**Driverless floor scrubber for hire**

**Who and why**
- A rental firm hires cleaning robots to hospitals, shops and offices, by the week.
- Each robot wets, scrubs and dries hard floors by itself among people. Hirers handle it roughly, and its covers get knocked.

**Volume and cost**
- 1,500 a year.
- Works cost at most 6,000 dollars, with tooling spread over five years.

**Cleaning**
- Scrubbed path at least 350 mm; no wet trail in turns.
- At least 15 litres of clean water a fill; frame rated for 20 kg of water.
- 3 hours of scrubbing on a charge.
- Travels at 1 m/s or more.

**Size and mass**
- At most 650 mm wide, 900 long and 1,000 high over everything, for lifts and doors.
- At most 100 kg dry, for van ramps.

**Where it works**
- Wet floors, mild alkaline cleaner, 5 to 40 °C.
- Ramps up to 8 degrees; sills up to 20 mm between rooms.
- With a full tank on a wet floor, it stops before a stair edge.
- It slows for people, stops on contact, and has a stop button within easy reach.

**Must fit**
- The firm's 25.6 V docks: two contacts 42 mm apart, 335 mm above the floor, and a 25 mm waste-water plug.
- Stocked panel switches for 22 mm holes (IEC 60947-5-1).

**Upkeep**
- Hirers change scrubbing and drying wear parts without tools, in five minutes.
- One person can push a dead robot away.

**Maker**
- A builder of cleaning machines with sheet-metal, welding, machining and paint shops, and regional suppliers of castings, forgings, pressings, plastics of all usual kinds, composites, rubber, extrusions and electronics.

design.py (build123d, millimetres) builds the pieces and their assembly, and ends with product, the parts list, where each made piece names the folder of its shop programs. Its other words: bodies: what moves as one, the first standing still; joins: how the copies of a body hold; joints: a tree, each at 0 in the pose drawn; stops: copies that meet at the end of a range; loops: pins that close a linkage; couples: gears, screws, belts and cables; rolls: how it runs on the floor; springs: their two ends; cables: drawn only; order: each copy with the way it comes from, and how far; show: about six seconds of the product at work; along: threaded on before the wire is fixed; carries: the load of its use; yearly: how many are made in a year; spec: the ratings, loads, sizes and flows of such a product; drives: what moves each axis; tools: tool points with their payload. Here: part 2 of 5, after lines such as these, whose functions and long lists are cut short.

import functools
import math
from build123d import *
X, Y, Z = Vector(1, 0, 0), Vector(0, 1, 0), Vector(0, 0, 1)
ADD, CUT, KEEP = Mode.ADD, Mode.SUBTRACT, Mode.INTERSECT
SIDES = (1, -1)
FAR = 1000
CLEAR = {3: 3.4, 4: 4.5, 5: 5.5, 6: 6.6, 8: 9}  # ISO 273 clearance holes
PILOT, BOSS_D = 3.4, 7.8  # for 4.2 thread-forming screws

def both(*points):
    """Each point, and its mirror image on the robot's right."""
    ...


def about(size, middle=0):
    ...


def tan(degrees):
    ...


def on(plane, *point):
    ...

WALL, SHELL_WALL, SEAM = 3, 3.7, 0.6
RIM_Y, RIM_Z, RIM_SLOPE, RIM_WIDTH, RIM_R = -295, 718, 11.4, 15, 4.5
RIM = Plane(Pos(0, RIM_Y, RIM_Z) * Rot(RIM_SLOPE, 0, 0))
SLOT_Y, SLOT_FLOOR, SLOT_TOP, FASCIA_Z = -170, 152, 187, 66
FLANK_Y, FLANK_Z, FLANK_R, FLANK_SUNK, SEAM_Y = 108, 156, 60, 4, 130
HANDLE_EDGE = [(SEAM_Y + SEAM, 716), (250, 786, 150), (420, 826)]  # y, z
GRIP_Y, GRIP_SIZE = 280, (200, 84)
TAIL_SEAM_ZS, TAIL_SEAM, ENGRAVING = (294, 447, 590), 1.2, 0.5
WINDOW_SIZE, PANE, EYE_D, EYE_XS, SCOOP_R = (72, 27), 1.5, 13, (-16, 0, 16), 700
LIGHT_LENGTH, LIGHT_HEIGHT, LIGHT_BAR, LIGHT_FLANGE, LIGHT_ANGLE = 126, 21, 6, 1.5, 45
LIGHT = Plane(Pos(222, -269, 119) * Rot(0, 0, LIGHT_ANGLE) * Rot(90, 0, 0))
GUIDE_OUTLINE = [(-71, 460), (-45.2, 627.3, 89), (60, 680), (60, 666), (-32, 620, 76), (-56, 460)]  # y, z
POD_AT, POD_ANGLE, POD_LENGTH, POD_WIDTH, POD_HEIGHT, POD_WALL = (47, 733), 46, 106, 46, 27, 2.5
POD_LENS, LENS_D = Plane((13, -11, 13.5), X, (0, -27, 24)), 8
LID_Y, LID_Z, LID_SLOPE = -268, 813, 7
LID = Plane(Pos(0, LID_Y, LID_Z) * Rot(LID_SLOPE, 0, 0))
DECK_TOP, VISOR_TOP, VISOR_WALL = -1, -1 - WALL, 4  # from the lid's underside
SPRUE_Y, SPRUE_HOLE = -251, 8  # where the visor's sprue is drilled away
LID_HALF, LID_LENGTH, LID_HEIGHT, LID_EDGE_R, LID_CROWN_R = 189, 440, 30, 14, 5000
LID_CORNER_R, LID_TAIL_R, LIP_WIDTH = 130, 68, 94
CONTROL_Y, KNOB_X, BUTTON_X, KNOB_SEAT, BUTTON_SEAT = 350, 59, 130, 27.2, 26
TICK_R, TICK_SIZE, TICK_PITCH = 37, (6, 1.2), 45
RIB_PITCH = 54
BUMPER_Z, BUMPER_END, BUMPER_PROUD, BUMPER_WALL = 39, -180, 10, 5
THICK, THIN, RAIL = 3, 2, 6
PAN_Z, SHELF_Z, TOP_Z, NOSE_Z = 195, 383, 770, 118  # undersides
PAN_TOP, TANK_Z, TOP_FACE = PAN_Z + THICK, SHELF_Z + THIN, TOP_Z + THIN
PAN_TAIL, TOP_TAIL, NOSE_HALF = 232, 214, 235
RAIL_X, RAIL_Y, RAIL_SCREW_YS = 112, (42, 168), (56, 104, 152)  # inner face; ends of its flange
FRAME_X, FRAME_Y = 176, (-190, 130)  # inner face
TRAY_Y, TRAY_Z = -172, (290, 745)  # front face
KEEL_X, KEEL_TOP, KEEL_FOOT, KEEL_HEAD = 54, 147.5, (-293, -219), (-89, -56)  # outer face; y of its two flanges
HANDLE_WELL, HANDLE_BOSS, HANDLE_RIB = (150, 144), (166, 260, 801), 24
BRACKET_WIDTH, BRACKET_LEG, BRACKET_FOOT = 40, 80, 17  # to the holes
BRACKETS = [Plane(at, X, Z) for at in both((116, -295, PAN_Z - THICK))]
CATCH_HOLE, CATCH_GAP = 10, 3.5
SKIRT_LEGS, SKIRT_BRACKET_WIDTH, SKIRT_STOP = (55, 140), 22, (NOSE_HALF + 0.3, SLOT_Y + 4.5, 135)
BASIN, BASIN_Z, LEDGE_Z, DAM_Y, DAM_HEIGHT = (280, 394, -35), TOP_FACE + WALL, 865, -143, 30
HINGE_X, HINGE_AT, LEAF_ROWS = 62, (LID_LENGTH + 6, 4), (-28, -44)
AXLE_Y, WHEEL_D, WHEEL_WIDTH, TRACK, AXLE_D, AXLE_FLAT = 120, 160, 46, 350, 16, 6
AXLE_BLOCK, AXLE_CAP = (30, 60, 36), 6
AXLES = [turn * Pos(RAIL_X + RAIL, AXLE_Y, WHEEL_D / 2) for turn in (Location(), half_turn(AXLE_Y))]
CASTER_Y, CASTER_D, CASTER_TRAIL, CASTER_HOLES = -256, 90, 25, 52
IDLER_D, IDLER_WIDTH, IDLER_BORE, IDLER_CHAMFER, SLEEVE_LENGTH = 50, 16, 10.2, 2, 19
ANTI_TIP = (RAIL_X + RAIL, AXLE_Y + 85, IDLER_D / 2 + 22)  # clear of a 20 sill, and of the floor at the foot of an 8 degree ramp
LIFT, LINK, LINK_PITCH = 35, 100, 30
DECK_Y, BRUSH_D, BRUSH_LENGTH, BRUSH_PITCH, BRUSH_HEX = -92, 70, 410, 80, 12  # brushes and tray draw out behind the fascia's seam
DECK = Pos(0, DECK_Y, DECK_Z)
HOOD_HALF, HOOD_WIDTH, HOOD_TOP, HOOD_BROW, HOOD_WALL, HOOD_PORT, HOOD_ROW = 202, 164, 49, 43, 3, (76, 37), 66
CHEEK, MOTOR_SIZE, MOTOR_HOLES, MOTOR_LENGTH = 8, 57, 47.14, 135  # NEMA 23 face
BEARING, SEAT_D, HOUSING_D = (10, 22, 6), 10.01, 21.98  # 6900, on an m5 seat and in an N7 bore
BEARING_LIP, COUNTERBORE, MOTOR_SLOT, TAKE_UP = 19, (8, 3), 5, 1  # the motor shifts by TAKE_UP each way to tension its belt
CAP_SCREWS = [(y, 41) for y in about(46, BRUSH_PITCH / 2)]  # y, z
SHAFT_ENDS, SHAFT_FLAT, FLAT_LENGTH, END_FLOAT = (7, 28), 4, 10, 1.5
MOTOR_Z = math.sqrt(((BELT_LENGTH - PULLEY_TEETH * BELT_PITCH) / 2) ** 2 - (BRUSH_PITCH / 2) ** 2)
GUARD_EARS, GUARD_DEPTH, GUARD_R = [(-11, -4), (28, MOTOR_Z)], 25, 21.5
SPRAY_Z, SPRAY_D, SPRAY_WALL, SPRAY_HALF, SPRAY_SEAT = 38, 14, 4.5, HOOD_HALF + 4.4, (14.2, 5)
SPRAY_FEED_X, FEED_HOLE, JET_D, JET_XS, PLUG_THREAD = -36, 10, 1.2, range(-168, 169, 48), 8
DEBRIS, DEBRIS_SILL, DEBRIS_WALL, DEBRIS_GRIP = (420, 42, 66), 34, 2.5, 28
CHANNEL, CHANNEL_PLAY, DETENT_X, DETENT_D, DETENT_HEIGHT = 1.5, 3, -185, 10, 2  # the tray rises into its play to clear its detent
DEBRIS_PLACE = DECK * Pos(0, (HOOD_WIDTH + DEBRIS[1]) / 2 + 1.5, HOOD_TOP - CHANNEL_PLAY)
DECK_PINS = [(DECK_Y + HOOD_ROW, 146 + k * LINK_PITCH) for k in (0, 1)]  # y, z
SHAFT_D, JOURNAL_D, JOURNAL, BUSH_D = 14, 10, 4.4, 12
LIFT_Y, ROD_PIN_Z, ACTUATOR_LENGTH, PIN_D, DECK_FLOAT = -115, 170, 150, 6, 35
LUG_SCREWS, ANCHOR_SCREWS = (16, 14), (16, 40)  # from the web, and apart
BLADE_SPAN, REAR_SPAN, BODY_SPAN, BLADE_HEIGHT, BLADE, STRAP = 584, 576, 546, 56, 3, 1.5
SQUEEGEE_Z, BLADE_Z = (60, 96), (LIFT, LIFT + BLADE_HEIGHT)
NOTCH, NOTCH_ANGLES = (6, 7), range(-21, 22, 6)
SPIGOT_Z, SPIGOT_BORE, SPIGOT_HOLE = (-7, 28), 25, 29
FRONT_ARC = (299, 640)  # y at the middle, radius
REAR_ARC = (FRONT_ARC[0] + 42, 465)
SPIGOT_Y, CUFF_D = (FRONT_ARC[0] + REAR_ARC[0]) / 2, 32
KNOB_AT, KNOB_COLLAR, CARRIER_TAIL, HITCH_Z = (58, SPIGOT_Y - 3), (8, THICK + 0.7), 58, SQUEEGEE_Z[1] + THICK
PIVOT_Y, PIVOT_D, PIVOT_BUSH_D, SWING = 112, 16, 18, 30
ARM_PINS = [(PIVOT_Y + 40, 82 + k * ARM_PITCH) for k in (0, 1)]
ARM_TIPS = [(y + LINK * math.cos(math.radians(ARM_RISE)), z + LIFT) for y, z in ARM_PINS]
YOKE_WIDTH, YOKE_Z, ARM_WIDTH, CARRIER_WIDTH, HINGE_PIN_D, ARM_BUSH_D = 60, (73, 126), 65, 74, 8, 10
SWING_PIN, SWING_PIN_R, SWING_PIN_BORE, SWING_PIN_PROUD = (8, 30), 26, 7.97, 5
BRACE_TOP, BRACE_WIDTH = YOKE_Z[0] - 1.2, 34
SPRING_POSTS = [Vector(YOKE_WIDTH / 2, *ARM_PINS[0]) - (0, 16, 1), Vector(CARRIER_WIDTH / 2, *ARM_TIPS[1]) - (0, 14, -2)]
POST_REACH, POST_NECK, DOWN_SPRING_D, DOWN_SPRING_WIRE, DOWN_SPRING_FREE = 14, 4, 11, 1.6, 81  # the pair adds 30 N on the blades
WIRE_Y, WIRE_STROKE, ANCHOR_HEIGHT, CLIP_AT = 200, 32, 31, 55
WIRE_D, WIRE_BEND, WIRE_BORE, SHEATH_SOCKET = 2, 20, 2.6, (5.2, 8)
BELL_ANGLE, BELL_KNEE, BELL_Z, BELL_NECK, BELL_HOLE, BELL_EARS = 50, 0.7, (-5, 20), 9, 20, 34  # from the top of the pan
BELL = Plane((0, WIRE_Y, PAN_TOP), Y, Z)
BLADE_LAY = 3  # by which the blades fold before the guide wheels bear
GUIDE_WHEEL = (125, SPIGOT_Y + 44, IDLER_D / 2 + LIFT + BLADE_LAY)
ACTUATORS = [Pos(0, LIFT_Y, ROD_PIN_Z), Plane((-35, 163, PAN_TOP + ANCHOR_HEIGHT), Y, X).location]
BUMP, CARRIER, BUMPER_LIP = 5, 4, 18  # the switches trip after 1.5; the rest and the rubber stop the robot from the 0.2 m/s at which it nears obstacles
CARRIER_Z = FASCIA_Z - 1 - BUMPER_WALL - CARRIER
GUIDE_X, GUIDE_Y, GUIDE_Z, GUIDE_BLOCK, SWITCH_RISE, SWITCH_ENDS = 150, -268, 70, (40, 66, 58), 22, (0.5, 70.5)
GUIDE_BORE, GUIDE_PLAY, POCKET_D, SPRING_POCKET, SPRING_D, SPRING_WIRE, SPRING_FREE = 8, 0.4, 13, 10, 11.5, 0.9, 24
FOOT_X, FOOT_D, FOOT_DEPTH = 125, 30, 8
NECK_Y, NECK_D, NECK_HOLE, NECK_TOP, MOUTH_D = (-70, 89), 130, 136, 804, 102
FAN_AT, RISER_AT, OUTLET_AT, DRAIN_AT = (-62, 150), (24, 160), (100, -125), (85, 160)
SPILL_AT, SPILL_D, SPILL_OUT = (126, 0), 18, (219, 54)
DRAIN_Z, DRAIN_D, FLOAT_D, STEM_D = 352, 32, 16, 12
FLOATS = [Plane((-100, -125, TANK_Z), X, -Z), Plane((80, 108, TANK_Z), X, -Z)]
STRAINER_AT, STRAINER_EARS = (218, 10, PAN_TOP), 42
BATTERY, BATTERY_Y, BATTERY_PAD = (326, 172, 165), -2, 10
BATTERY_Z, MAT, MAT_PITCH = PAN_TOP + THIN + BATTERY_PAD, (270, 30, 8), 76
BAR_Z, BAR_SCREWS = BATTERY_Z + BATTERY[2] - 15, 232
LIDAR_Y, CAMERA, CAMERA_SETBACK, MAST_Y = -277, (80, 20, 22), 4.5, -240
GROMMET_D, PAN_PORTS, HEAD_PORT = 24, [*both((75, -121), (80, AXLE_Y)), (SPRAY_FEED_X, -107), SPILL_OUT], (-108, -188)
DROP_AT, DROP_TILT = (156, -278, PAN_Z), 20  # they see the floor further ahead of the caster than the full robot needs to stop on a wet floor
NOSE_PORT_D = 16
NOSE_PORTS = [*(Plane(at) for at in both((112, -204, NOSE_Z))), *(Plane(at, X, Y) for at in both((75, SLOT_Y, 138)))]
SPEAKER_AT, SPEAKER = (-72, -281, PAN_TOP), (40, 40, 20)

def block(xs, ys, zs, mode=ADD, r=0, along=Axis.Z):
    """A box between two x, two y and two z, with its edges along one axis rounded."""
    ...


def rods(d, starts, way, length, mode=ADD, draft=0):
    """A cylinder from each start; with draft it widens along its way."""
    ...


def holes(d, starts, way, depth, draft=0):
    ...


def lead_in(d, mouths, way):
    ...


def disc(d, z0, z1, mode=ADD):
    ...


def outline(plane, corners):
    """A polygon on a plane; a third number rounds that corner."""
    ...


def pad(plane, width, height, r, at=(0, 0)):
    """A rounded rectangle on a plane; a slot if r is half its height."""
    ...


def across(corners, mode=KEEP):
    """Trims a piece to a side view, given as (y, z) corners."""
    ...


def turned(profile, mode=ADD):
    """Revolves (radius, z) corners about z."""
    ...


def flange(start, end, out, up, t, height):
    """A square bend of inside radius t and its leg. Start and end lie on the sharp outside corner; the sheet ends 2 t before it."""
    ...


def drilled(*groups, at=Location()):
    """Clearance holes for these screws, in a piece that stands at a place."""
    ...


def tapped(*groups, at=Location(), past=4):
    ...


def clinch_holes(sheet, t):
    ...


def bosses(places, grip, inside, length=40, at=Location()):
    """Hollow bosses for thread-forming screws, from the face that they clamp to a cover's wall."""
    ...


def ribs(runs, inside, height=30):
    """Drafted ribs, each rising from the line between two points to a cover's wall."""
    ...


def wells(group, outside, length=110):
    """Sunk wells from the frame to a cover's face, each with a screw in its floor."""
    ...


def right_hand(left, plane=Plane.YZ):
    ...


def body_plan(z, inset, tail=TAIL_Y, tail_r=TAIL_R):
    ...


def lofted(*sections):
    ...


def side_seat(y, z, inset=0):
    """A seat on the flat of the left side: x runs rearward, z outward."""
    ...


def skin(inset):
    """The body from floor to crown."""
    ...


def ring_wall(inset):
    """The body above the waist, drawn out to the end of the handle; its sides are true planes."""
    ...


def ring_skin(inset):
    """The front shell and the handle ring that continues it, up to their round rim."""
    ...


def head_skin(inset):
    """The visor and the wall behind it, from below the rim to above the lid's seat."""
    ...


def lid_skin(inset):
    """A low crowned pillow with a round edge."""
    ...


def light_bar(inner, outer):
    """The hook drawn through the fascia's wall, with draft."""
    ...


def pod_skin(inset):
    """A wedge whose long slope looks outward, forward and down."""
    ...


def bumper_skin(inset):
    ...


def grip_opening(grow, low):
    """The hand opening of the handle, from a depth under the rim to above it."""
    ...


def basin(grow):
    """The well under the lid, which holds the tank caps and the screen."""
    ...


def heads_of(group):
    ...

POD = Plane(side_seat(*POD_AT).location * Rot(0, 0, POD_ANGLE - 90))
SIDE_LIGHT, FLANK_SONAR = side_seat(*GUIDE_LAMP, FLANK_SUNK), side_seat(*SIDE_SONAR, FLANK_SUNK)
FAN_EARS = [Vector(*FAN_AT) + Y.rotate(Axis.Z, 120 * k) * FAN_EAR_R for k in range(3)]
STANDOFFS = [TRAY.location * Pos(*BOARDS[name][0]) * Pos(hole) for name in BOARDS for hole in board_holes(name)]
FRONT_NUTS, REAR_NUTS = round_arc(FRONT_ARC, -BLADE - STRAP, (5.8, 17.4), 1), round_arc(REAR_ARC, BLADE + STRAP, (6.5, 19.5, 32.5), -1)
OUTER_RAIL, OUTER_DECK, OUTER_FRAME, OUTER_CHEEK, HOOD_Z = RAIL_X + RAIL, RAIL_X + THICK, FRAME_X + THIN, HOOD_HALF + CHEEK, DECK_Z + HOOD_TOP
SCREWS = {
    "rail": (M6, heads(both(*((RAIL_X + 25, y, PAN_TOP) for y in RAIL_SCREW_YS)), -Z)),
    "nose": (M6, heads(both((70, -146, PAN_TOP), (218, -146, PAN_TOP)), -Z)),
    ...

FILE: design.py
def handle_ribs():
    """They carry a lean on the grip to each boss, from its well, the hand opening and the outer wall."""
    def foot(x, y):
        return Vector(x, y, RIM_Z + (y - RIM_Y) * tan(RIM_SLOPE) - HANDLE_RIB)

    well, boss, opening = foot(*HANDLE_WELL), foot(*HANDLE_BOSS[:2]), foot(GRIP_SIZE[0] / 2 - 22, GRIP_Y - 8)
    runs = [(well, opening), *((boss, end) for end in (well, opening, boss * 2 - well, boss * 2 - opening))]
    return [run for start, end in runs for run in zip(both(start + (end - start).normalized() * 3), both(end))]


def make_handle():
    with BuildPart() as handle:
        add(ring_skin(0))
        add(ring_skin(WALL), mode=CUT)
        across([*HANDLE_EDGE, (420, 900), (SEAM_Y + SEAM, 900)])
        ribs(handle_ribs(), ring_skin(WALL / 2))
        add(grip_opening(WALL, -28).split(RIM.offset(-1), Keep.BOTTOM))
        add(grip_opening(0, -40), mode=CUT)
        add(basin(WALL + 1), mode=CUT)
        wells("handle", ring_skin(WALL / 2))
        bosses(heads_of("handle boss"), THICK, ring_skin(WALL / 2))
    return handle.part


def head_cap(inset, top):
    with BuildPart() as body:
        add(head_skin(inset))
        split(bisect_by=LID.offset(top - inset), keep=Keep.BOTTOM)
        split(bisect_by=Plane.XY.offset(LEDGE_Z - inset), keep=Keep.BOTTOM)
    return body.part


def visor_room():
    return Solid.make_box(FAR, FAR, FAR, Plane((-FAR / 2, SEAM_Y + SEAM - FAR, 0))).split(LID.offset(VISOR_TOP), Keep.BOTTOM)


def make_visor():
    with BuildPart() as visor:
        add(head_cap(0, VISOR_TOP))
        add(head_cap(VISOR_WALL, VISOR_TOP), mode=CUT)
        split(bisect_by=RIM)
        split(bisect_by=Plane.XZ.offset(-SEAM_Y))
        add(basin(WALL + 1), mode=CUT)
        wells("visor", Pos(0, 0, -VISOR_WALL / 2) * visor_room())
        holes(SPRUE_HOLE, [(0, SPRUE_Y, LID_Z + 5)], -Z, 14)
    return visor.part


def make_top_deck():
    """The lid's seat, the basin under it, and the dark apron inside the handle ring."""
    with BuildPart() as apron:
        add(ring_wall(7))
        split(bisect_by=RIM)
        split(bisect_by=RIM.offset(WALL), keep=Keep.BOTTOM)
        add(grip_opening(0, -10), mode=CUT)
        split(bisect_by=Plane.XZ.offset(-SEAM_Y - 30), keep=Keep.BOTTOM)
    with BuildPart() as deck:
        add(head_cap(0, DECK_TOP))
        split(bisect_by=RIM)
        add(apron.part)
        add(head_cap(WALL, DECK_TOP), mode=CUT)
        add(visor_room(), mode=CUT)
        add(basin(WALL).split(LID.offset(-2), Keep.BOTTOM))
        add(basin(0), mode=CUT)
        ribs([both((FAR, DAM_Y, BASIN_Z + DAM_HEIGHT))], basin(WALL / 2), -DAM_HEIGHT - 1)  # keeps spilt water from the screen and the cables
        holes(NECK_HOLE, [(0, y, TOP_Z) for y in NECK_Y], Z, 10)
        holes(20, [(*HEAD_PORT, TOP_Z)], Z, 10)
        holes(SPILL_D, [(*SPILL_AT, TOP_Z)], Z, 10)
        drilled("top deck", "screen")
        feet = [head.position - Z * 3 for head in SCREWS["hinge foot"][1]]
        rods(BOSS_D, [foot - Z * 13 for foot in feet], Z, 11, draft=0.6)
        holes(PILOT, feet, -Z, 11, draft=-0.6)
    return deck.part


def lip_skin(inset):
    """The finger lip on the lid's nose."""
    return lofted(*(pad(Plane.XY.offset(z), LIP_WIDTH - 2 * less, 20 - 2 * less, 5 - less, (0, 4)) for z, less in ((0, inset), (8 - inset, inset + 1))))


def hinge_notches():
    return [lofted(*(pad(Plane.XY.offset(z), 45 - z / 10, 30, 2, (side * HINGE_X, LID_LENGTH + 4)) for z in (-1, HINGE_AT[1] + 3.5))) for side in SIDES]


def make_lid():
    with BuildPart() as ticks:
        with Locations((-KNOB_X, CONTROL_Y, KNOB_SEAT)):
            with PolarLocations(TICK_R, 4, 270 - 1.5 * TICK_PITCH, 4 * TICK_PITCH):
                Box(*TICK_SIZE, 8)
        add(lid_skin(ENGRAVING), mode=CUT)
    with BuildPart() as lid:
        add(lid_skin(0))
        add(lip_skin(0))
        add(lid_skin(WALL), mode=CUT)
        add(lip_skin(WALL), mode=CUT)
        split(bisect_by=Plane.XY)
        ribs([both((LID_HALF, y, 1)) for y in about(RIB_PITCH, CONTROL_Y)], lid_skin(WALL / 2))  # bear a palm's blow on the stop button
        bosses(heads_of("hinge leaf"), 3, lid_skin(WALL / 2), at=LID.location)
        for x, seat, d, collar in ((KNOB_X, KNOB_SEAT, 22.3, 39), (BUTTON_X, BUTTON_SEAT, 16.2, 20)):  # IEC 60947-5-1 holes
            rods(collar + 4, both((x, CONTROL_Y, seat - WALL)), Z, 2)
            holes(collar, both((x, CONTROL_Y, seat)), Z, 5)
            holes(d, both((x, CONTROL_Y, seat)), -Z, 5)
        add([*hinge_notches(), ticks.part], mode=CUT)
    return lid.part


def pod_moulding():
    with BuildPart() as pod:
        add(pod_skin(0))
        add(pod_skin(POD_WALL), mode=CUT)
        bosses(heads_of("left pod"), SHELL_WALL, pod_skin(POD_WALL / 2), at=POD.location)
    return pod.part


def make_left_pod():
    with BuildPart() as pod:
        add(pod_moulding())
        holes(LENS_D, [on(POD_LENS, 0, 0, 1)], -POD_LENS.z_dir, 5)
    return pod.part


def make_right_pod():
    return right_hand(make_left_pod(), Plane.XZ)


def make_left_corner_light():
    """A hook that stands in the fascia's slot, on a flange that is bonded behind the wall."""
    with BuildPart() as backing:
        extrude(pad(LIGHT.offset(-40), LIGHT_LENGTH + 10, LIGHT_HEIGHT + 10, 6), 50)
        add(skin(WALL), mode=KEEP)
    with BuildPart() as light:
        add(light_bar(0.3, -0.2))
        add(skin(0.1), mode=KEEP)
        add(backing.part)
        add(skin(WALL + LIGHT_FLANGE), mode=CUT)
    return light.part


def make_right_corner_light():
    return right_hand(make_left_corner_light())


def make_side_light():
    """A flat light guide along the front shell's edge; turned over, it serves the other side."""
    corners = [(*tuple(SIDE_LIGHT.to_local_coords(side_seat(y, z, FLANK_SUNK).origin))[:2], *r) for y, z, *r in GUIDE_OUTLINE]
    with BuildPart() as guide:
        extrude(outline(Plane.XY, corners), WALL)
    return guide.part


def make_sensor_window():
    with BuildPart() as pane:
        extrude(pad(Plane.XY, *WINDOW_SIZE, FAR), PANE)
    return pane.part


def make_bumper():
    with BuildPart() as bumper:
        add(bumper_skin(0))
        add(bumper_skin(BUMPER_WALL), mode=CUT)
        add(skin(BUMPER_LIP), mode=CUT)
        holes(CASTER_D + 2 * CASTER_TRAIL + 4, [(0, CASTER_Y - BUMP, CARRIER_Z + 1)], Z, 10, draft=2)
        holes(CLEAR[4], [head.position for head in heads_of("bumper")], -Z, BUMPER_WALL + 2)
        across([(-400, BUMPER_Z), (BUMPER_END + 3, BUMPER_Z), (BUMPER_END - 6, FASCIA_Z), (-400, FASCIA_Z)])
    return bumper.part


# ---- Chassis and frame
def make_base_pan():
    with BuildPart() as pan:
        extrude(Pos(0, 0, -THICK) * body_plan(PAN_TOP, 8), THICK, dir=Z)
        block(about(200), (PAN_TAIL - 2 * THICK, FAR), about(FAR), CUT)
        for side in SIDES:
            flange((side * 61, PAN_TAIL, PAN_Z), (side * 89, PAN_TAIL, PAN_Z), Y, Z, THICK, 30)
            for x in (59, 91):
                block(about(4, side * x), (PAN_TAIL - 10, PAN_TAIL), about(FAR), CUT, 1.5)
        under = Plane.XY.offset(PAN_Z)
        holes(58, [(0, LIDAR_Y, PAN_Z)], Z, THICK)
        extrude(pad(under, 28, 32, 12, (0, LIFT_Y)), THICK, mode=CUT)
        for x, y, _ in (seat.origin for seat in BRACKETS):
            block(about(BRACKET_WIDTH + 3, x), (-FAR, y + 2 * THICK + 1), about(FAR), CUT, 1.5)
        holes(7, [Vector(SPEAKER_AT) + X.rotate(Axis.Z, 60 * k) * 11 for k in range(6)], -Z, THICK)
        holes(BELL_HOLE, [BELL.origin], -Z, THICK)
        holes(27, [STRAINER_AT], -Z, THICK)
        holes(GROMMET_D, [(*at, PAN_Z) for at in PAN_PORTS], Z, THICK)
        holes(10, both(Vector(DROP_AT) + Y * 10), Z, THICK)
        drilled("rail", "nose", "pivot", "left keel", "right keel", "drop sensor")
        clinch_holes("Base pan", THICK)
    return pan.part


def make_left_rail():
    (front, rear), (_, roller_y, roller_z) = RAIL_Y, ANTI_TIP
    top, heel, tail = PAN_Z - 2 * RAIL, roller_z - 11, roller_y + 12
    web = [(front, top), (front, 120, 20), (AXLE_Y - 30, heel, 16), (tail, heel, 10), (tail, roller_z + 12, 20), (rear, 130, 20), (rear, top)]
    with BuildPart() as rail:
        extrude(outline(Plane.YZ.offset(RAIL_X), web), RAIL)
        flange((RAIL_X, front, PAN_Z), (RAIL_X, rear, PAN_Z), Z, X, RAIL, 38)
        holes(12, [(RAIL_X, AXLE_Y, WHEEL_D / 2)], X, RAIL)
        drilled("axle block", "rail shaft")
        tapped("rail", "anti-tip", "brace")
    return rail.part


def make_right_rail():
    return right_hand(make_left_rail())


def make_nose():
    """Carries the caster under the lidar slot; its upright is the slot's back wall."""
    back = SLOT_Y + THICK
    with BuildPart() as nose:
        extrude(body_plan(NOSE_Z, 14), THICK, dir=Z)
        block(about(2 * NOSE_HALF), (-FAR, back - 2 * THICK), about(FAR), KEEP)
        flange((-NOSE_HALF, back, NOSE_Z), (NOSE_HALF, back, NOSE_Z), Y, Z, THICK, PAN_Z - NOSE_Z - 2 * THICK)
        flange((-NOSE_HALF, SLOT_Y, PAN_Z), (NOSE_HALF, SLOT_Y, PAN_Z), Z, Y, THICK, 35)
        holes(14, [(*tuple(head.position)[:2], NOSE_Z) for head in SCREWS["shell foot"][1]], Z, THICK)
        for port in NOSE_PORTS:
            holes(NOSE_PORT_D, [port.origin], port.z_dir, THICK)
        drilled("guide block", "fascia", "caster")
        for side in SIDES:  # the keels pass through
            block((side * 14, side * (KEEL_X + 2)), (back - 14, back), (NOSE_Z, KEEL_TOP + 3), CUT)
        clinch_holes("Nose", THICK)
    return nose.part


def make_left_keel():
    """Carries the caster's load back under the pan, so that the lidar's slot needs no post."""
    floor, (toe, heel), (neck, tail) = NOSE_Z + THICK, KEEL_FOOT, KEEL_HEAD
    low, high = floor + 2 * THICK, PAN_Z - 2 * THICK
    web = [(toe, low), (heel + 4, low, 2), (heel + 10, floor + 0.5, 4), (-130, floor + 0.5, 20), (tail, high - 9, 4), (tail, high), (neck - 4, high, 2),
           (-134, PAN_Z - THICK), (SLOT_Y + 7, PAN_Z - THICK, 4), (SLOT_Y + 7, KEEL_TOP, 6), (toe, KEEL_TOP, 8)]
    with BuildPart() as keel:
        extrude(outline(Plane.YZ.offset(KEEL_X), web), -THICK)
        flange((KEEL_X, toe, floor), (KEEL_X, heel, floor), -Z, -X, THICK, 38)
        flange((KEEL_X, neck, PAN_Z), (KEEL_X, tail, PAN_Z), Z, -X, THICK, 26)
        drilled("caster")
        clinch_holes("Left keel", THICK)
    return keel.part


def make_right_keel():
    return right_hand(make_left_keel())


def make_tower():
    """The gallows that the deck's actuator hangs in; its origin is the actuator's lower pin."""
    foot, top = PAN_TOP - ROD_PIN_Z, ACTUATOR_LENGTH
    web = [(-54, foot + 44, 10), (-86, foot + 14, 4), (-86, foot + 2 * THICK), (-22, foot + 2 * THICK), (-22, top - 7, 5), (9, top - 7, 6), (9, top + 16, 6), (-54, top + 16, 16)]
    with BuildPart() as tower:
        extrude(outline(Plane.YZ.offset(-THICK / 2), web), THICK)
        flange((THICK / 2, -86, foot), (THICK / 2, -22, foot), -Z, -X, THICK, 31)
        holes(PIN_D + 0.2, [(-THICK, 0, top)], X, 2 * THICK)
        drilled("tower", at=ACTUATORS[0])
    return tower.part


def make_left_frame():
    """The battery slides out through the lowest window."""
    front, rear = FRAME_Y
    web = Plane.YZ.offset(FRAME_X)
    with BuildPart() as frame:
        block((FRAME_X, OUTER_FRAME), FRAME_Y, (PAN_TOP + 2 * THIN, TOP_Z - 2))
        flange((FRAME_X, front, PAN_TOP), (FRAME_X, rear, PAN_TOP), -Z, X, THIN, 26)
        for low, high, r in ((BATTERY_Z - 1.5, SHELF_Z - 3, 6), (425, 560, 20), (610, 735, 20)):
            extrude(pad(web, 196, high - low, r, (-8, (low + high) / 2)), THIN, mode=CUT)
        drilled("frame foot", "shelf", "tray", "top plate", "handle arm")
        clinch_holes("Left frame", THIN)
    return frame.part


def make_right_frame():
    return right_hand(make_left_frame())


def make_left_handle_arm():
    """Leads a hand's force from the handle ring into the side frame."""
    (_, y, z), outer = HANDLE_BOSS, OUTER_FRAME + THICK
    (front, rear), edge, (low, high) = about(32, y), z - 2 * THICK, about(22, TOP_FACE - 16)
    web = [(-22, low, 5), (122, low, 8), (141, 780, 6), (front - 8, 780, 20), (rear, 791, 2), (rear, edge), (front - 6, edge, 4), (front - 24, 806, 8), (155, 804, 20), (110, 795, 20), (50, high, 20), (-22, high, 5)]
    with BuildPart() as arm:
        extrude(outline(Plane.YZ.offset(OUTER_FRAME), web), THICK)
        flange((outer, front, z), (outer, rear, z), Z, -X, THICK, 24)
        drilled("handle arm", "handle boss")
    return arm.part


def make_right_handle_arm():
    return right_hand(make_left_handle_arm())


def floor_plate(z, ys, ahead, behind, way):
    """A plate between the side frames, with its edges turned up or down along them."""
    half = FRAME_X - 2 * THIN
    left = [*ahead, (half, ys[0]), (half, ys[1]), *behind]
    extrude(outline(Plane.XY.offset(z), left + [(-x, *rest) for x, *rest in left[::-1]]), THIN)
    face = z if way.Z > 0 else z + THIN
    for side in SIDES:
        flange((side * FRAME_X, -140, face), (side * FRAME_X, ys[1], face), X * side, way, THIN, 26)


def make_tank_shelf():
    front = TRAY_Y + THIN + 3
    with BuildPart() as shelf:
        floor_plate(SHELF_Z, (front + 2 * THIN, 125), [], [(150, 190, 30), (85, 232, 30)], Z)
        block(about(DRAIN_D + 16, DRAIN_AT[0]), (DRAIN_AT[1] - 26, FAR), about(FAR), CUT, 20)
        flange((-160, front, TANK_Z), (160, front, TANK_Z), -Y, -Z, THIN, 18)
        holes(66, [(*FAN_AT, SHELF_Z)], Z, THIN)
        holes(56, [(*RISER_AT, SHELF_Z)], Z, THIN)
        holes(36, [(*OUTLET_AT, TANK_Z), *(seat.origin for seat in FLOATS)], -Z, THIN)
        extrude([pad(Plane.XY.offset(SHELF_Z), FOOT_D + 4, FOOT_D + 1, FAR, at) for y in NECK_Y for at in both((FOOT_X, y))], THIN, mode=CUT)
        holes(4, [ear + Z * SHELF_Z for ear in FAN_EARS], Z, THIN)
        clinch_holes("Tank shelf", THIN)
    return shelf.part


def make_top_plate():
    with BuildPart() as plate:
        floor_plate(TOP_Z, (-176, 125), [(92, -256, 10), (140, -228, 30)], [(160, 152, 10), (110, 190, 10), (55, TOP_TAIL - 2 * THIN)], -Z)
        flange((-55, TOP_TAIL, TOP_FACE), (55, TOP_TAIL, TOP_FACE), Y, -Z, THIN, 26)
        holes(NECK_HOLE, [(0, y, TOP_Z) for y in NECK_Y], Z, THIN)
        holes(32, [(*HEAD_PORT, TOP_Z)], Z, THIN)
        holes(SPILL_D + 6, [(*SPILL_AT, TOP_Z)], Z, THIN)
        clinch_holes("Top plate", THIN)
    return plate.part


def make_electronics_tray():
    low, high = TRAY_Z
    with BuildPart() as tray:
        block(about(2 * FRAME_X - 4 * THIN), (TRAY_Y, TRAY_Y + THIN), TRAY_Z)
        for side in SIDES:
            flange((side * FRAME_X, TRAY_Y, low), (side * FRAME_X, TRAY_Y, high), X * side, Y, THIN, 25)
        holes(4.2, [place.position for place in STANDOFFS], Y, THIN)
        clinch_holes("Electronics tray", THIN)
    return tray.part


def cover_angle(eye, legs=(BRACKET_LEG,), width=BRACKET_WIDTH):
    half = width / 2
    left = [(half, 2 * THICK), (half, 20), (10, max(legs) + 11, 6)]
    with BuildPart() as bracket:
        extrude(outline(Plane.XZ, left + [(-x, *rest) for x, *rest in left[::-1]]), -THICK)
        flange((-half, 0, 0), (half, 0, 0), -Z, Y, THICK, BRACKET_FOOT + 10)
        holes(eye, [(0, 0, leg) for leg in legs], Y, THICK)
        holes(CLEAR[5], [(0, BRACKET_FOOT, 0)], Z, THICK)
    return bracket.part


def make_cover_bracket():
    """Stays on the front shell; a hexagon key reaches its screw through the lidar's slot."""
    return cover_angle(CLEAR[4])


def make_catch_bracket():
    """Stays on the frame; a cover's ball stud snaps into its grommet."""
    return cover_angle(CATCH_HOLE)


def make_skirt_bracket():
    """Ends above the bearing cap, so that the brush draws out under it."""
    return cover_angle(CATCH_HOLE, SKIRT_LEGS[:1], SKIRT_BRACKET_WIDTH)


def make_skirt_post():
    """Holds the skirt at its top and at its hem."""
    return cover_angle(CATCH_HOLE, SKIRT_LEGS)


def make_camera_mast():
    """Holds both front cameras to the chassis, so that the shell comes off without upsetting them."""
    half, (low, high) = CAMERA[0] / 2 + THIN, (358, 406)
    with BuildPart() as mast:
        block(about(2 * half - 4 * THIN), (MAST_Y, MAST_Y + THIN), (PAN_TOP + 2 * THIN, high))
        flange((2 * THIN - half, MAST_Y, PAN_TOP), (half - 2 * THIN, MAST_Y, PAN_TOP), -Z, Y, THIN, 24)
        for side in SIDES:
            flange((side * half, MAST_Y + THIN, low), (side * half, MAST_Y + THIN, high), X * side, -Y, THIN, 59)
        holes(20, [(0, MAST_Y, 228)], Y, THIN)
        holes(26, [(0, MAST_Y, 386)], Y, THIN)
        drilled("mast", "camera")
    return mast.part


def make_battery_tray():
    """A channel across the pan, which it stiffens over the keels' ends."""
    half, (left, right) = BATTERY[1] / 2 + 1 + THIN, about(MAT[0] + 30)
    with BuildPart() as tray:
        block((left, right), about(2 * half - 4 * THIN, BATTERY_Y), (PAN_TOP, PAN_TOP + THIN))
        for side in SIDES:
            y = BATTERY_Y + side * half
            flange((left, y, PAN_TOP), (right, y, PAN_TOP), Y * side, Z, THIN, 32)
        holes(13, [head.position for head in heads_of("rail")[:2]], Z, THIN)
        drilled("battery tray", "left keel", "right keel")
    return tray.part


def make_battery_pad():
    with BuildPart() as mat:
        block(about(MAT[0]), about(MAT[1]), (0, BATTERY_PAD), r=MAT[2])
    return mat.part


def make_battery_bar():
    """Bars a side frame's window, and laps over the battery's end."""
    outer, top, (front, rear) = OUTER_FRAME + THICK, BATTERY_Z + BATTERY[2] + THICK, about(BATTERY[1] - 8, BATTERY_Y)
    (y0, y1), edge = about(BAR_SCREWS + 22, BATTERY_Y), top - 2 * THICK
    with BuildPart() as bar:
        extrude(outline(Plane.YZ.offset(OUTER_FRAME), [(y0, BAR_Z - 14, 4), (y1, BAR_Z - 14, 4), (y1, edge - 3, 4), (rear, edge), (front, edge), (y0, edge - 3, 4)]), THICK)
        flange((outer, front, top), (outer, rear, top), Z, -X, THICK, 30)
        drilled("left bar")
    return bar.part


# ---- Running gear and bumper mounts
def make_axle_block():
    """The cap presses on the axle's flat, which stands 0.2 proud of the block."""
    length, width, height = AXLE_BLOCK
    foot = 0.2 - AXLE_FLAT
    with BuildPart() as seat:
        block((0, length), about(width), (foot, foot + height))
        holes(AXLE_D, [(0, 0, 0)], X, length)
        block((0, length), about(AXLE_D), (foot, 0), CUT)
        tapped("axle block", "axle cap", at=AXLES[0], past=6)
    return seat.part


def make_axle_cap():
    length, width, _ = AXLE_BLOCK
    with BuildPart() as cap:
        block((1, length), about(width + 4), (-AXLE_FLAT - AXLE_CAP, -AXLE_FLAT), r=4)
        drilled("axle cap", at=AXLES[0])
    return cap.part


def make_idler():
    with BuildPart() as wheel:
        disc(IDLER_D, 0, IDLER_WIDTH)
        chamfer(wheel.edges().filter_by(GeomType.CIRCLE), IDLER_CHAMFER)
        disc(IDLER_BORE, 0, IDLER_WIDTH, CUT)
    return wheel.part

def make_idler_sleeve():
    neck = IDLER_WIDTH + 1
    with BuildPart() as sleeve:
        turned([(CLEAR[6] / 2, 0), (4.6, 0), (5, 0.4), (5, neck), (7.5, neck), (7.5, SLEEVE_LENGTH), (CLEAR[6] / 2, SLEEVE_LENGTH)])
    return sleeve.part


def make_bumper_carrier():
    face = GUIDE_Y - BUMP
    edge = face - 2 * CARRIER
    left = [(24, -333, 40), (76, -296, 20), (128, -294, 6), (128, edge), (176, edge, 6), (214, -230, 30), (222, -200, 20), (222, 0)]
    with BuildPart() as carrier:
        extrude(Pos(0, 0, -CARRIER) * body_plan(CARRIER_Z + CARRIER, -2), CARRIER, dir=Z)
        block(about(FAR), (-FAR, BUMPER_END - 8), about(FAR), KEEP)
        extrude(outline(Plane.XY, left + [(-x, *rest) for x, *rest in left[::-1]]), 100, mode=CUT)
        for side in SIDES:
            x0, x1 = about(36, side * GUIDE_X)
            flange((x0, face, CARRIER_Z), (x1, face, CARRIER_Z), Y, Z, CARRIER, 46)
        drilled("guide pin")
        tapped("bumper")
    return carrier.part


def make_guide_block():
    """The origin lies on the pin's axis, in the front face. The slot lets the bumper skew when it is struck at a corner."""
    width, length, height = GUIDE_BLOCK
    top = NOSE_Z - GUIDE_Z
    with BuildPart() as guide:
        block(about(width), (0, length), (top - height, top))
        extrude(pad(Plane.XZ, GUIDE_BORE + 2 * GUIDE_PLAY, GUIDE_BORE, FAR), -length, mode=CUT)
        holes(POCKET_D, [(0, 0, 0)], Y, SPRING_POCKET)
        lead_in(POCKET_D, [(0, 0, 0)], Y)
        holes(8, [(0, 0, SWITCH_RISE)], Y, length)
        tapped("guide block", at=Pos(GUIDE_X, GUIDE_Y, GUIDE_Z), past=5)
    return guide.part


def make_guide_pin():
    length, r = GUIDE_BLOCK[1] + BUMP, GUIDE_BORE / 2 - 0.05
    with BuildPart() as pin:
        turned([(0, 0), (r - 0.4, 0), (r, 0.4), (r, length), (6.5, length), (6.5, length + 3), (0, length + 3)])
        disc(4, 0, 12, CUT)
    return pin.part


def make_bumper_spring():
    with BuildPart() as spring:
        disc(SPRING_D, 0, SPRING_POCKET + BUMP)
        disc(SPRING_D - 2 * SPRING_WIRE, 0, SPRING_POCKET + BUMP, CUT)
    return spring.part


# ---- Brush deck
def make_cross_shaft():
    """Ties two cheeks together; each end is tapped, and has a journal for a link."""
    r, shoulder = JOURNAL_D / 2 - 0.02, RAIL_X - JOURNAL
    half = [(SHAFT_D / 2, shoulder), (r, shoulder), (r, RAIL_X - 0.4), (r - 0.4, RAIL_X), (0, RAIL_X)]
    with BuildPart() as shaft:
        turned(half + [(radius, -z) for radius, z in half[::-1]])
        for side in SIDES:
            holes(6, [(0, 0, side * RAIL_X)], Z * -side, 19)
    return shaft.part


def make_deck_link():
    with BuildPart() as link:
        with BuildSketch():
            SlotCenterToCenter(LINK, 24)
            with GridLocations(LINK, 0, 2, 1):
                Circle(BUSH_D / 2, mode=CUT)
        extrude(amount=THICK)
    return link.part


def hood_section():
    """A deep front wall, a land for the lug's threads, and a rear rib that turns debris, carried over the rear brush in a gap of 11, down into the tray."""
    half, under, (port_y, port_z), (front, rear) = HOOD_WIDTH / 2, HOOD_TOP - HOOD_WALL, HOOD_PORT, about(24, LIFT_Y - DECK_Y)
    land = [(rear + 3, under), (rear, under - 4), (front, under - 4), (front - 3, under)]
    rear_rib = [(half, port_z - 5), (port_y - 2, port_z - 5), (port_y - 5, port_z - 2), (port_y - 6, under - 4), (HOOD_ROW - 6, under - 4), (HOOD_ROW - 14, under)]
    front_rib = [(12 - port_y, under), (5 - port_y, port_z + 3), (5 - port_y, port_z - 2), (2 - port_y, port_z - 5), (HOOD_WALL - half, port_z - 5)]
    return [(-half, -18), (-half, HOOD_BROW), (4 - port_y, HOOD_BROW), (11 - port_y, HOOD_TOP), (half, HOOD_TOP), *rear_rib, *land, *front_rib, (HOOD_WALL - half, -18)]


def make_deck_hood():
    with BuildPart() as hood:
        extrude(outline(Plane.YZ, hood_section()), HOOD_HALF, both=True)
        holes(FEED_HOLE, [(SPRAY_FEED_X, 0, HOOD_TOP)], -Z, 8)
        tapped("hood", "deck bracket", "tray guide", "lift lug", at=DECK, past=5)
    return hood.part


def cheek_outline():
    """A tower for the motor, and an arch through which the other brush draws out."""
    half, tower, top = HOOD_WIDTH / 2 + 1, MOTOR_SIZE / 2 + 5.5, MOTOR_Z + MOTOR_SIZE / 2 + 3
    left, crown = [(half, HOOD_BROW + 1, 3), (half - 12, HOOD_BROW + 1, 6), (half - 19, HOOD_TOP + 1, 6), (tower, HOOD_TOP + 1, 8), (tower, top, 6)], BRUSH_D / 2 + 1
    front, rear = about(2 * crown, BRUSH_PITCH / 2)
    foot = [(-half, -22, 8), (front, -22, 3), (front, crown, crown - 1), (rear, crown, crown - 1), (rear, -22, 3), (half, -22, 3)]
    return foot + left + [(-y, z, r) for y, z, r in left[::-1]]


def bearing_seat(mouth):
    holes(HOUSING_D, [mouth], X, BEARING[2])
    lead_in(HOUSING_D, [mouth], X)
    holes(BEARING_LIP, [mouth], X, CHEEK)


def take_up_slots(d, mouths, depth):
    for mouth in mouths:
        extrude(pad(Plane(mouth, Z, -X), d + 2 * TAKE_UP, d, FAR), depth, mode=CUT)


MOTOR_SLOTS = [(OUTER_CHEEK, y, z) for y in about(MOTOR_HOLES) for z in about(MOTOR_HOLES, MOTOR_Z)]


def make_deck_cheek():
    with BuildPart() as cheek:
        extrude(outline(Plane.YZ.offset(HOOD_HALF), cheek_outline()), CHEEK)
        bearing_seat((HOOD_HALF, -BRUSH_PITCH / 2, 0))
        take_up_slots(38.4, [(OUTER_CHEEK, 0, MOTOR_Z)], CHEEK)
        take_up_slots(MOTOR_SLOT, MOTOR_SLOTS, CHEEK)
        take_up_slots(COUNTERBORE[0], MOTOR_SLOTS, COUNTERBORE[1])
        holes(SPRAY_SEAT[0], [(HOOD_HALF, 0, SPRAY_Z)], X, SPRAY_SEAT[1])
        drilled("hood", at=DECK)
        holes(5, [(HOOD_HALF, *at) for at in CAP_SCREWS], X, CHEEK)
        tapped("guard", at=DECK)
    return cheek.part


def make_bearing_cap():
    """Held by two thumb screws; it comes off with the idle bearing, which frees the brush."""
    left = [(37, -22, 8), (37, 18, 8), (30, 30, 8), (30, HOOD_TOP, 6)]
    with BuildPart() as cap:
        extrude(outline(Plane((OUTER_CHEEK, BRUSH_PITCH / 2, 0), Y, X), left + [(-y, z, r) for y, z, r in left[::-1]]), CHEEK)
        bearing_seat((OUTER_CHEEK, BRUSH_PITCH / 2, 0))
        holes(CLEAR[5], [(OUTER_CHEEK, *at) for at in CAP_SCREWS], X, CHEEK)
    return cap.part


def make_brush_shaft():
    """The driven bearing is pressed on; the idle one slides, and stands clear of the hexagon's shoulder."""
    seat, r, idle, driven = SEAT_D / 2, BEARING[0] / 2 - 0.01, OUTER_CHEEK + SHAFT_ENDS[0], HOOD_HALF + SHAFT_ENDS[1]
    with BuildPart() as shaft:
        hexagon(BRUSH_HEX, END_FLOAT - OUTER_CHEEK, HOOD_HALF)
        turned([(0, -idle), (r - 0.5, -idle), (r, 0.5 - idle), (r, 0), (seat, 0), (seat, OUTER_CHEEK - 1), (r, OUTER_CHEEK), (r, driven - 0.5), (r - 0.5, driven), (0, driven)])
        block(about(12), (SHAFT_FLAT, r), (driven - FLAT_LENGTH, driven), CUT)
    return shaft.part


def make_spray_bar():
    with BuildPart() as bar:
        rods(SPRAY_D, [(-SPRAY_HALF, 0, 0)], X, 2 * SPRAY_HALF)
        holes(SPRAY_D - 2 * SPRAY_WALL, [(-SPRAY_HALF, 0, 0)], X, 2 * SPRAY_HALF)
        holes(JET_D, [(x, 0, 0) for x in JET_XS], -Z, SPRAY_D)
        holes(5, [(SPRAY_FEED_X, 0, 1)], Z, SPRAY_D)
        for side in SIDES:
            holes(6, [(side * SPRAY_HALF, 0, 0)], X * -side, PLUG_THREAD)
    return bar.part


def belt_plan(x, r):
    """A slot about the motor's and the brush's axes."""
    motor, brush = Vector(0, MOTOR_Z), Vector(-BRUSH_PITCH / 2, 0)
    with BuildSketch() as hull:
        SlotCenterPoint((motor + brush) / 2, motor, 2 * r)
    return Plane.YZ.offset(x) * hull.face()


def guard_skin(inset):
    return lofted(belt_plan(OUTER_CHEEK, GUARD_R - inset), belt_plan(OUTER_CHEEK + GUARD_DEPTH - inset, GUARD_R - 0.5 - inset))


def make_belt_guard():
    with BuildPart() as guard:
        add(guard_skin(0))
        fillet(guard.faces().sort_by(Axis.X)[-1].edges(), 2)
        for y, z in GUARD_EARS:
            extrude(pad(Plane.YZ.offset(OUTER_CHEEK), 22, 11, FAR, (y - 5.5, z)), 2.5)
        add(guard_skin(2), mode=CUT)
        drilled("guard", at=DECK)
    return guard.part


def make_deck_bracket():
    """Joins the hood to its links, behind the motors."""
    front, rear = DECK_Y + MOTOR_SIZE / 2 + 4, DECK_PINS[0][0] + 12
    with BuildPart() as bracket:
        block(about(2 * OUTER_DECK - 4 * THICK), (front, rear), (HOOD_Z, HOOD_Z + THICK))
        for side in SIDES:
            flange((side * OUTER_DECK, front, HOOD_Z), (side * OUTER_DECK, rear, HOOD_Z), X * side, Z, THICK, DECK_PINS[1][1] + 11 - HOOD_Z)
        drilled("deck bracket", "deck shaft")
    return bracket.part


def make_tray_guide():
    """Roof, back and ledge of the channel in which the debris tray slides out to the right; a tab ends it on the left."""
    (width, length, depth), t = DEBRIS, CHANNEL
    roof, floor, back, end, mouth = CHANNEL_PLAY + t, -depth - t - 0.02, length / 2 + 0.5 + t, width / 2 + 0.5 + t, 2 - width / 2
    front, tab, inner, outer = -length / 2 - 4, -length / 2 - 26, OUTER_DECK + 10, HOOD_HALF - 4
    plate = [(mouth, back - 2 * t), (mouth, -length / 2, 2), (-outer, -length / 2, 2), (-outer, tab, 4), (-inner, tab, 4), (-inner, front, 2), (inner, front, 2), (inner, tab, 4),
             (outer, tab, 4), (outer, -length / 2, 2), (end - 2 * t, -length / 2), (end - 2 * t, length / 4), (outer, length / 4, 2), (outer, back - 2 * t)]
    with BuildPart() as guide:
        extrude(outline(Plane.XY.offset(CHANNEL_PLAY), plate), t)
        flange((mouth, back, roof), (outer, back, roof), Y, -Z, t, roof - floor - 2 * t)
        flange((mouth, back, floor), (outer, back, floor), -Z, -Y, t, length - 8)
        flange((end, -length / 2, roof), (end, length / 4, roof), X, -Z, t, 16)
        holes(DETENT_D + 0.5, [(DETENT_X, 0, floor)], Z, t)
        drilled("tray guide", at=DEBRIS_PLACE)
    return guide.part


def debris_skin(inset):
    width, length, depth = DEBRIS
    return lofted(*(pad(Plane.XY.offset(z), width - 2 * less, length - 2 * less, 6 - less) for z, less in ((0, inset), (inset - depth, inset + 1.2))))


def debris_mouth():
    width, length, depth = DEBRIS
    corners = [(8 - width / 2, 1), (9 - width / 2, DEBRIS_SILL - depth, 4), (width / 2 - 9, DEBRIS_SILL - depth, 4), (width / 2 - 8, 1)]
    return Solid.extrude(outline(Plane.XZ, corners), -Y * length)


def make_debris_tray():
    """Spans the brushes. Its grip stands out rearward, so that it can't go in the wrong way round; a cone under it drops into the guide's ledge."""
    width, length, depth = DEBRIS
    with BuildPart() as tray:
        add(debris_skin(0))
        block((-width / 2 - DEBRIS_GRIP, 1 - width / 2), (-length / 2, length / 2 + 8), (-DEBRIS_WALL, 0), r=6)
        add(debris_skin(DEBRIS_WALL), mode=CUT)
        add(debris_mouth(), mode=CUT)
        holes(20, [(-(width + DEBRIS_GRIP) / 2, 0, 0)], -Z, DEBRIS_WALL)
        rods(DETENT_D, [(DETENT_X, 0, -depth)], -Z, DETENT_HEIGHT, draft=-50)
        holes(4, both(*((x, -15, -depth) for x in range(20, 200, 40))), Z, DEBRIS_WALL)
    return tray.part


def lug(height, screws, slot=0):
    """An angle with an eye for a clevis; its origin is the pin."""
    half, (reach, pitch) = 28, screws
    left = [(half, 2 * THICK - height), (half, 13 - height, 4), (11, 15 - height, 4), (8, 7.5, 6)]
    with BuildPart() as angle:
        extrude(outline(Plane.YZ.offset(-THICK / 2), left + [(-y, *rest) for y, *rest in left[::-1]]), THICK)
        flange((-THICK / 2, -half, -height), (-THICK / 2, half, -height), -Z, X, THICK, reach + 12)
        holes(PIN_D + 0.2, [(-THICK, 0, 0)], X, 2 * THICK)
        if slot:
            extrude(pad(Plane.ZY, slot + PIN_D + 0.2, PIN_D + 0.2, FAR, (-slot / 2, 0)), THICK, both=True, mode=CUT)
        holes(CLEAR[5], [(reach, y, -height) for y in about(pitch)], Z, THICK)
    return angle.part


def make_lift_lug():
    """The raised deck hangs from the top of the slot. Lowered, it rests on its bristles: it can rise 25 over a sill, and sink 10 as they wear."""
    return lug(ROD_PIN_Z - HOOD_Z, LUG_SCREWS, slot=DECK_FLOAT)


def make_anchor():
    return lug(ANCHOR_HEIGHT, ANCHOR_SCREWS)


# ---- Squeegee
def band(arc, inner, outer, zs, span):
    """A strip bent round one of the squeegee's arcs, between two distances from it."""
    y, r = arc
    half = math.degrees(math.asin(span / 2 / r))
    section = Plane.XZ.rotated((0, 0, 90 - half))
    with BuildPart() as strip:
        face = outline(section, [(r + inner, zs[0]), (r + outer, zs[0]), (r + outer, zs[1]), (r + inner, zs[1])])
        revolve(Pos(0, y - r) * face, Axis((0, y - r, 0), Z), 2 * half)
    return strip.part


def crescent(z, inset, span=BODY_SPAN):
    """The squeegee body's plan."""
    rims = []
    for (y, r), grow in ((FRONT_ARC, inset), (REAR_ARC, -inset)):
        rims.append([Vector(x, y - r + math.sqrt((r + grow) ** 2 - x**2), z) for x in (-span / 2, 0, span / 2)])
    front, rear = rims
    return Face(Wire([Edge.make_three_point_arc(*front), Edge.make_line(front[2], rear[2]),
                      Edge.make_three_point_arc(*rear[::-1]), Edge.make_line(rear[0], front[0])]))


def suction_channel():
    low, high = SQUEEGEE_Z
    with BuildPart() as channel:
        add(lofted(crescent(low, 5.5, BODY_SPAN - 80), crescent(high - 7, 6.5, BODY_SPAN - 84)))
        fillet(channel.faces().sort_by(Axis.Z)[-1].edges(), 2)
    return channel.part


def stud_holes(d, seats):
    for seat in map(Plane, seats):
        holes(d, [on(seat, 0, 0, 0.5)], -seat.z_dir, 14)


def make_squeegee_body():
    """Stainless studs are bonded into it, so that no thread in the casting is undone in use."""
    low, high = SQUEEGEE_Z
    with BuildPart() as body:
        extrude(crescent(low, 0), high - low, dir=Z)
        add(suction_channel(), mode=CUT)
        holes(SPIGOT_HOLE, [(0, SPIGOT_Y, high)], -Z, 8)
        holes(6, both((*KNOB_AT, high)), -Z, 8)
        stud_holes(4, FRONT_NUTS + REAR_NUTS)
        tapped("guide bracket", past=1.5)
    return body.part


def make_suction_spigot():
    r, bore, plug, (low, high) = CUFF_D / 2, SPIGOT_BORE / 2, SPIGOT_HOLE / 2 - 0.03, SPIGOT_Z
    with BuildPart() as spigot:
        turned([(bore, low), (plug - 0.5, low), (plug, low + 0.5), (plug, 0), (r, 0), (r, high - 2), (r - 1, high), (bore, high)])
    return spigot.part


def make_front_blade():
    (y, r), (width, height) = FRONT_ARC, NOTCH
    with BuildPart() as blade:
        add(band(FRONT_ARC, -BLADE, 0, BLADE_Z, BLADE_SPAN))
        stud_holes(CLEAR[4], FRONT_NUTS)
        with Locations([Pos(0, y - r, LIFT) * Rot(0, 0, angle) * Pos(0, r) for angle in NOTCH_ANGLES]):  # notches let the water in
            Box(width, 20, 2 * height, mode=CUT)
    return blade.part


def make_rear_blade():
    with BuildPart() as blade:
        add(band(REAR_ARC, 0, BLADE, BLADE_Z, REAR_SPAN))
        stud_holes(CLEAR[4], REAR_NUTS)
    return blade.part


def make_front_strap():
    """Rolled flatter than it sits, by STRAP_SPRING, so that its bare ends press the blade."""
    with BuildPart() as strap:
        add(band(FRONT_ARC, -BLADE - STRAP, -BLADE, SQUEEGEE_Z, BODY_SPAN))
        stud_holes(CLEAR[4], FRONT_NUTS)
    return strap.part


def make_rear_strap():
    with BuildPart() as strap:
        add(band(REAR_ARC, BLADE, BLADE + STRAP, (SQUEEGEE_Z[0], BLADE_Z[1]), BODY_SPAN))
        stud_holes(CLEAR[4], REAR_NUTS)
    return strap.part


# ---- Squeegee suspension
def make_left_wheel_bracket():
    """Bears under the carrier's tail. The wheel's bolt is clamped in a slot, which sets how far the blades fold."""
    x, y, z = GUIDE_WHEEL
    top, edge, inner = HITCH_Z, x - 2 * THICK, CUFF_D / 2 + 6
    with BuildPart() as bracket:
        extrude(outline(Plane.XY.offset(top - THICK), [(inner, SPIGOT_Y - 20, 3), (edge, SPIGOT_Y - 20, 3), (edge, y + 14), (inner, y + 14, 3)]), THICK)
        flange((x, y - 14, top), (x, y + 14, top), X, -Z, THICK, top - z + 13)
        holes(CLEAR[6], [(*KNOB_AT, top)], -Z, THICK)
        drilled("guide bracket")
        extrude(pad(Plane(GUIDE_WHEEL, Z, -X), CLEAR[6] + 2 * BLADE_LAY, CLEAR[6], FAR), THICK, mode=CUT)
    return bracket.part


def make_right_wheel_bracket():
    return right_hand(make_left_wheel_bracket())


def make_pivot_post():
    """Hangs under the pan; z = 0 is its lower end."""
    shoulder, length, r = YOKE_Z[1] - YOKE_Z[0] + 2.4, PAN_Z - BRACE_TOP, PIVOT_D / 2 - 0.02
    with BuildPart() as post:
        turned([(0, 0), (r - 0.6, 0), (r, 0.6), (r, shoulder), (14.5, shoulder), (14.5, length), (0, length)])
        disc(6, 0, 19, CUT)
        disc(6, length - 19, length, CUT)
    return post.part


def make_pivot_brace():
    """Ties the pivot post's foot to both rails and bears the yoke; its arc slot ends the swing."""
    (front, rear), under, half = about(BRACE_WIDTH, PIVOT_Y), BRACE_TOP - THICK, RAIL_X - 2 * THICK
    left = [(half, front), (half, rear), (34, rear, 6), (24, PIVOT_Y + 39, 12)]
    with BuildPart() as brace:
        extrude(outline(Plane.XY.offset(under), left + [(-x, *rest) for x, *rest in left[::-1]]), THICK)
        for side in SIDES:
            flange((side * RAIL_X, front, BRACE_TOP), (side * RAIL_X, rear, BRACE_TOP), X * side, -Z, THICK, 27)
        with BuildSketch(Plane.XY.offset(under)):
            SlotArc(Edge.make_circle(SWING_PIN_R, Plane((0, PIVOT_Y)), 90.6 - SWING, 89.4 + SWING), SWING_PIN[0] + 0.6)
        extrude(amount=THICK, mode=CUT)
        drilled("pivot", "brace")
    return brace.part


def make_yoke():
    low, high = YOKE_Z
    with BuildPart() as yoke:
        block(about(YOKE_WIDTH), (-16, ARM_PINS[0][0] - PIVOT_Y + 9), (0, high - low))
        disc(PIVOT_BUSH_D, 0, high - low, CUT)
        pins = [(-YOKE_WIDTH / 2, y - PIVOT_Y, z - low) for y, z in ARM_PINS]
        holes(HINGE_PIN_D, pins, X, YOKE_WIDTH)
        lead_in(HINGE_PIN_D, pins, X)
        holes(SWING_PIN_BORE, [(0, SWING_PIN_R, 0)], Z, high - low)
        lead_in(SWING_PIN_BORE, [(0, SWING_PIN_R, 0)], Z)
        lead_in(PIVOT_BUSH_D, [(0, 0, high - low)], -Z)
        lead_in(PIVOT_BUSH_D, [(0, 0, 0)], Z)
        for side, post in zip(SIDES, both(SPRING_POSTS[0] - (0, PIVOT_Y, low))):
            holes(4, [post], X * -side, 10)
    return yoke.part


def make_squeegee_arm():
    """A channel from pin to pin."""
    half, under, (front, rear) = ARM_WIDTH / 2, -14, (22, LINK - 22)
    with BuildPart() as arm:
        block(about(ARM_WIDTH - 4 * THIN), (front, rear), (under, under + THIN))
        for side in SIDES:
            flange((side * half, front, under), (side * half, rear, under), X * side, Z, THIN, 8)
            extrude(pad(Plane.YZ.offset(side * half), LINK + 18, 18, FAR, (LINK / 2, 0)), -side * THIN)
        holes(ARM_BUSH_D, [(-half, y, 0) for y in (0, LINK)], X, ARM_WIDTH)
    return arm.part


def make_squeegee_carrier():
    """Its notches open to the rear, so that a snagged squeegee slips off; its long tails keep the snag from prying it tight."""
    half, z, (pin_y, pin_z), (knob_x, knob_y) = CARRIER_WIDTH / 2, HITCH_Z, ARM_TIPS[1], KNOB_AT
    (front, rear), tail = about(22, pin_y), knob_y + CARRIER_TAIL
    left = [(half - 2 * THICK, front), (half - 2 * THICK, rear + 6, 4), (76, knob_y - 19, 8), (76, knob_y + 8, 4), (knob_x - 12, knob_y + 8, 2), (knob_x - 16, tail, 6)]
    cheek = [(front, z + 3 * THICK), (rear, z + 3 * THICK), (pin_y + 7.5, pin_z + 8, 7), (front - 10, pin_z + 8, 5), (front - 10, pin_z - 4, 5), (front, pin_z - 12)]
    with BuildPart() as carrier:
        extrude(outline(Plane.XY.offset(z), left + [(-x, *rest) for x, *rest in left[::-1]]), THICK)
        for x, y, width in (*both((*KNOB_AT, KNOB_COLLAR[0] + 0.6)), (0, SPIGOT_Y, CUFF_D + 2)):
            block(about(width, x), (y, FAR), about(FAR), CUT)
            holes(width, [(x, y, z)], Z, THICK)
        for side, post in zip(SIDES, both(SPRING_POSTS[1])):
            flange((side * half, front, z), (side * half, rear, z), X * side, Z, THICK, 3 * THICK)
            extrude(outline(Plane.YZ.offset(side * half), cheek), -side * THICK)
            holes(4, [post], X * -side, THICK)
        holes(HINGE_PIN_D + 0.2, [(-half, *tip) for tip in ARM_TIPS], X, CARRIER_WIDTH)
    return carrier.part


def make_wire_guide():
    """Ends the sheath; its bell turns the lift wire toward the carrier, whichever way the squeegee has swung."""
    (low, high), (socket, depth), neck, spigot = BELL_Z, SHEATH_SOCKET, BELL_NECK / 2, BELL_HOLE / 2 - 0.15
    bore, mouth = WIRE_BORE / 2, BELL_KNEE - BELL_HOLE / tan(BELL_ANGLE)
    with BuildPart() as guide:
        extrude(pad(Plane.XY, BELL_EARS + 14, BELL_HOLE + 4, FAR), THIN)
        turned([(0, low), (spigot - 0.3, low), (spigot, 0), (spigot, THIN), (neck + 0.3, THIN, 1), (neck, high), (0, high)])
        turned([(0, mouth), (bore + BELL_HOLE, mouth), (bore, BELL_KNEE, WIRE_BEND - WIRE_D / 2), (bore, high), (0, high)], CUT)
        holes(socket, [(0, 0, high - depth)], Z, depth, draft=1)
        drilled("wire guide", at=BELL.location)
    return guide.part


SPRING_HOOKS = [post + X * POST_REACH for post in SPRING_POSTS]
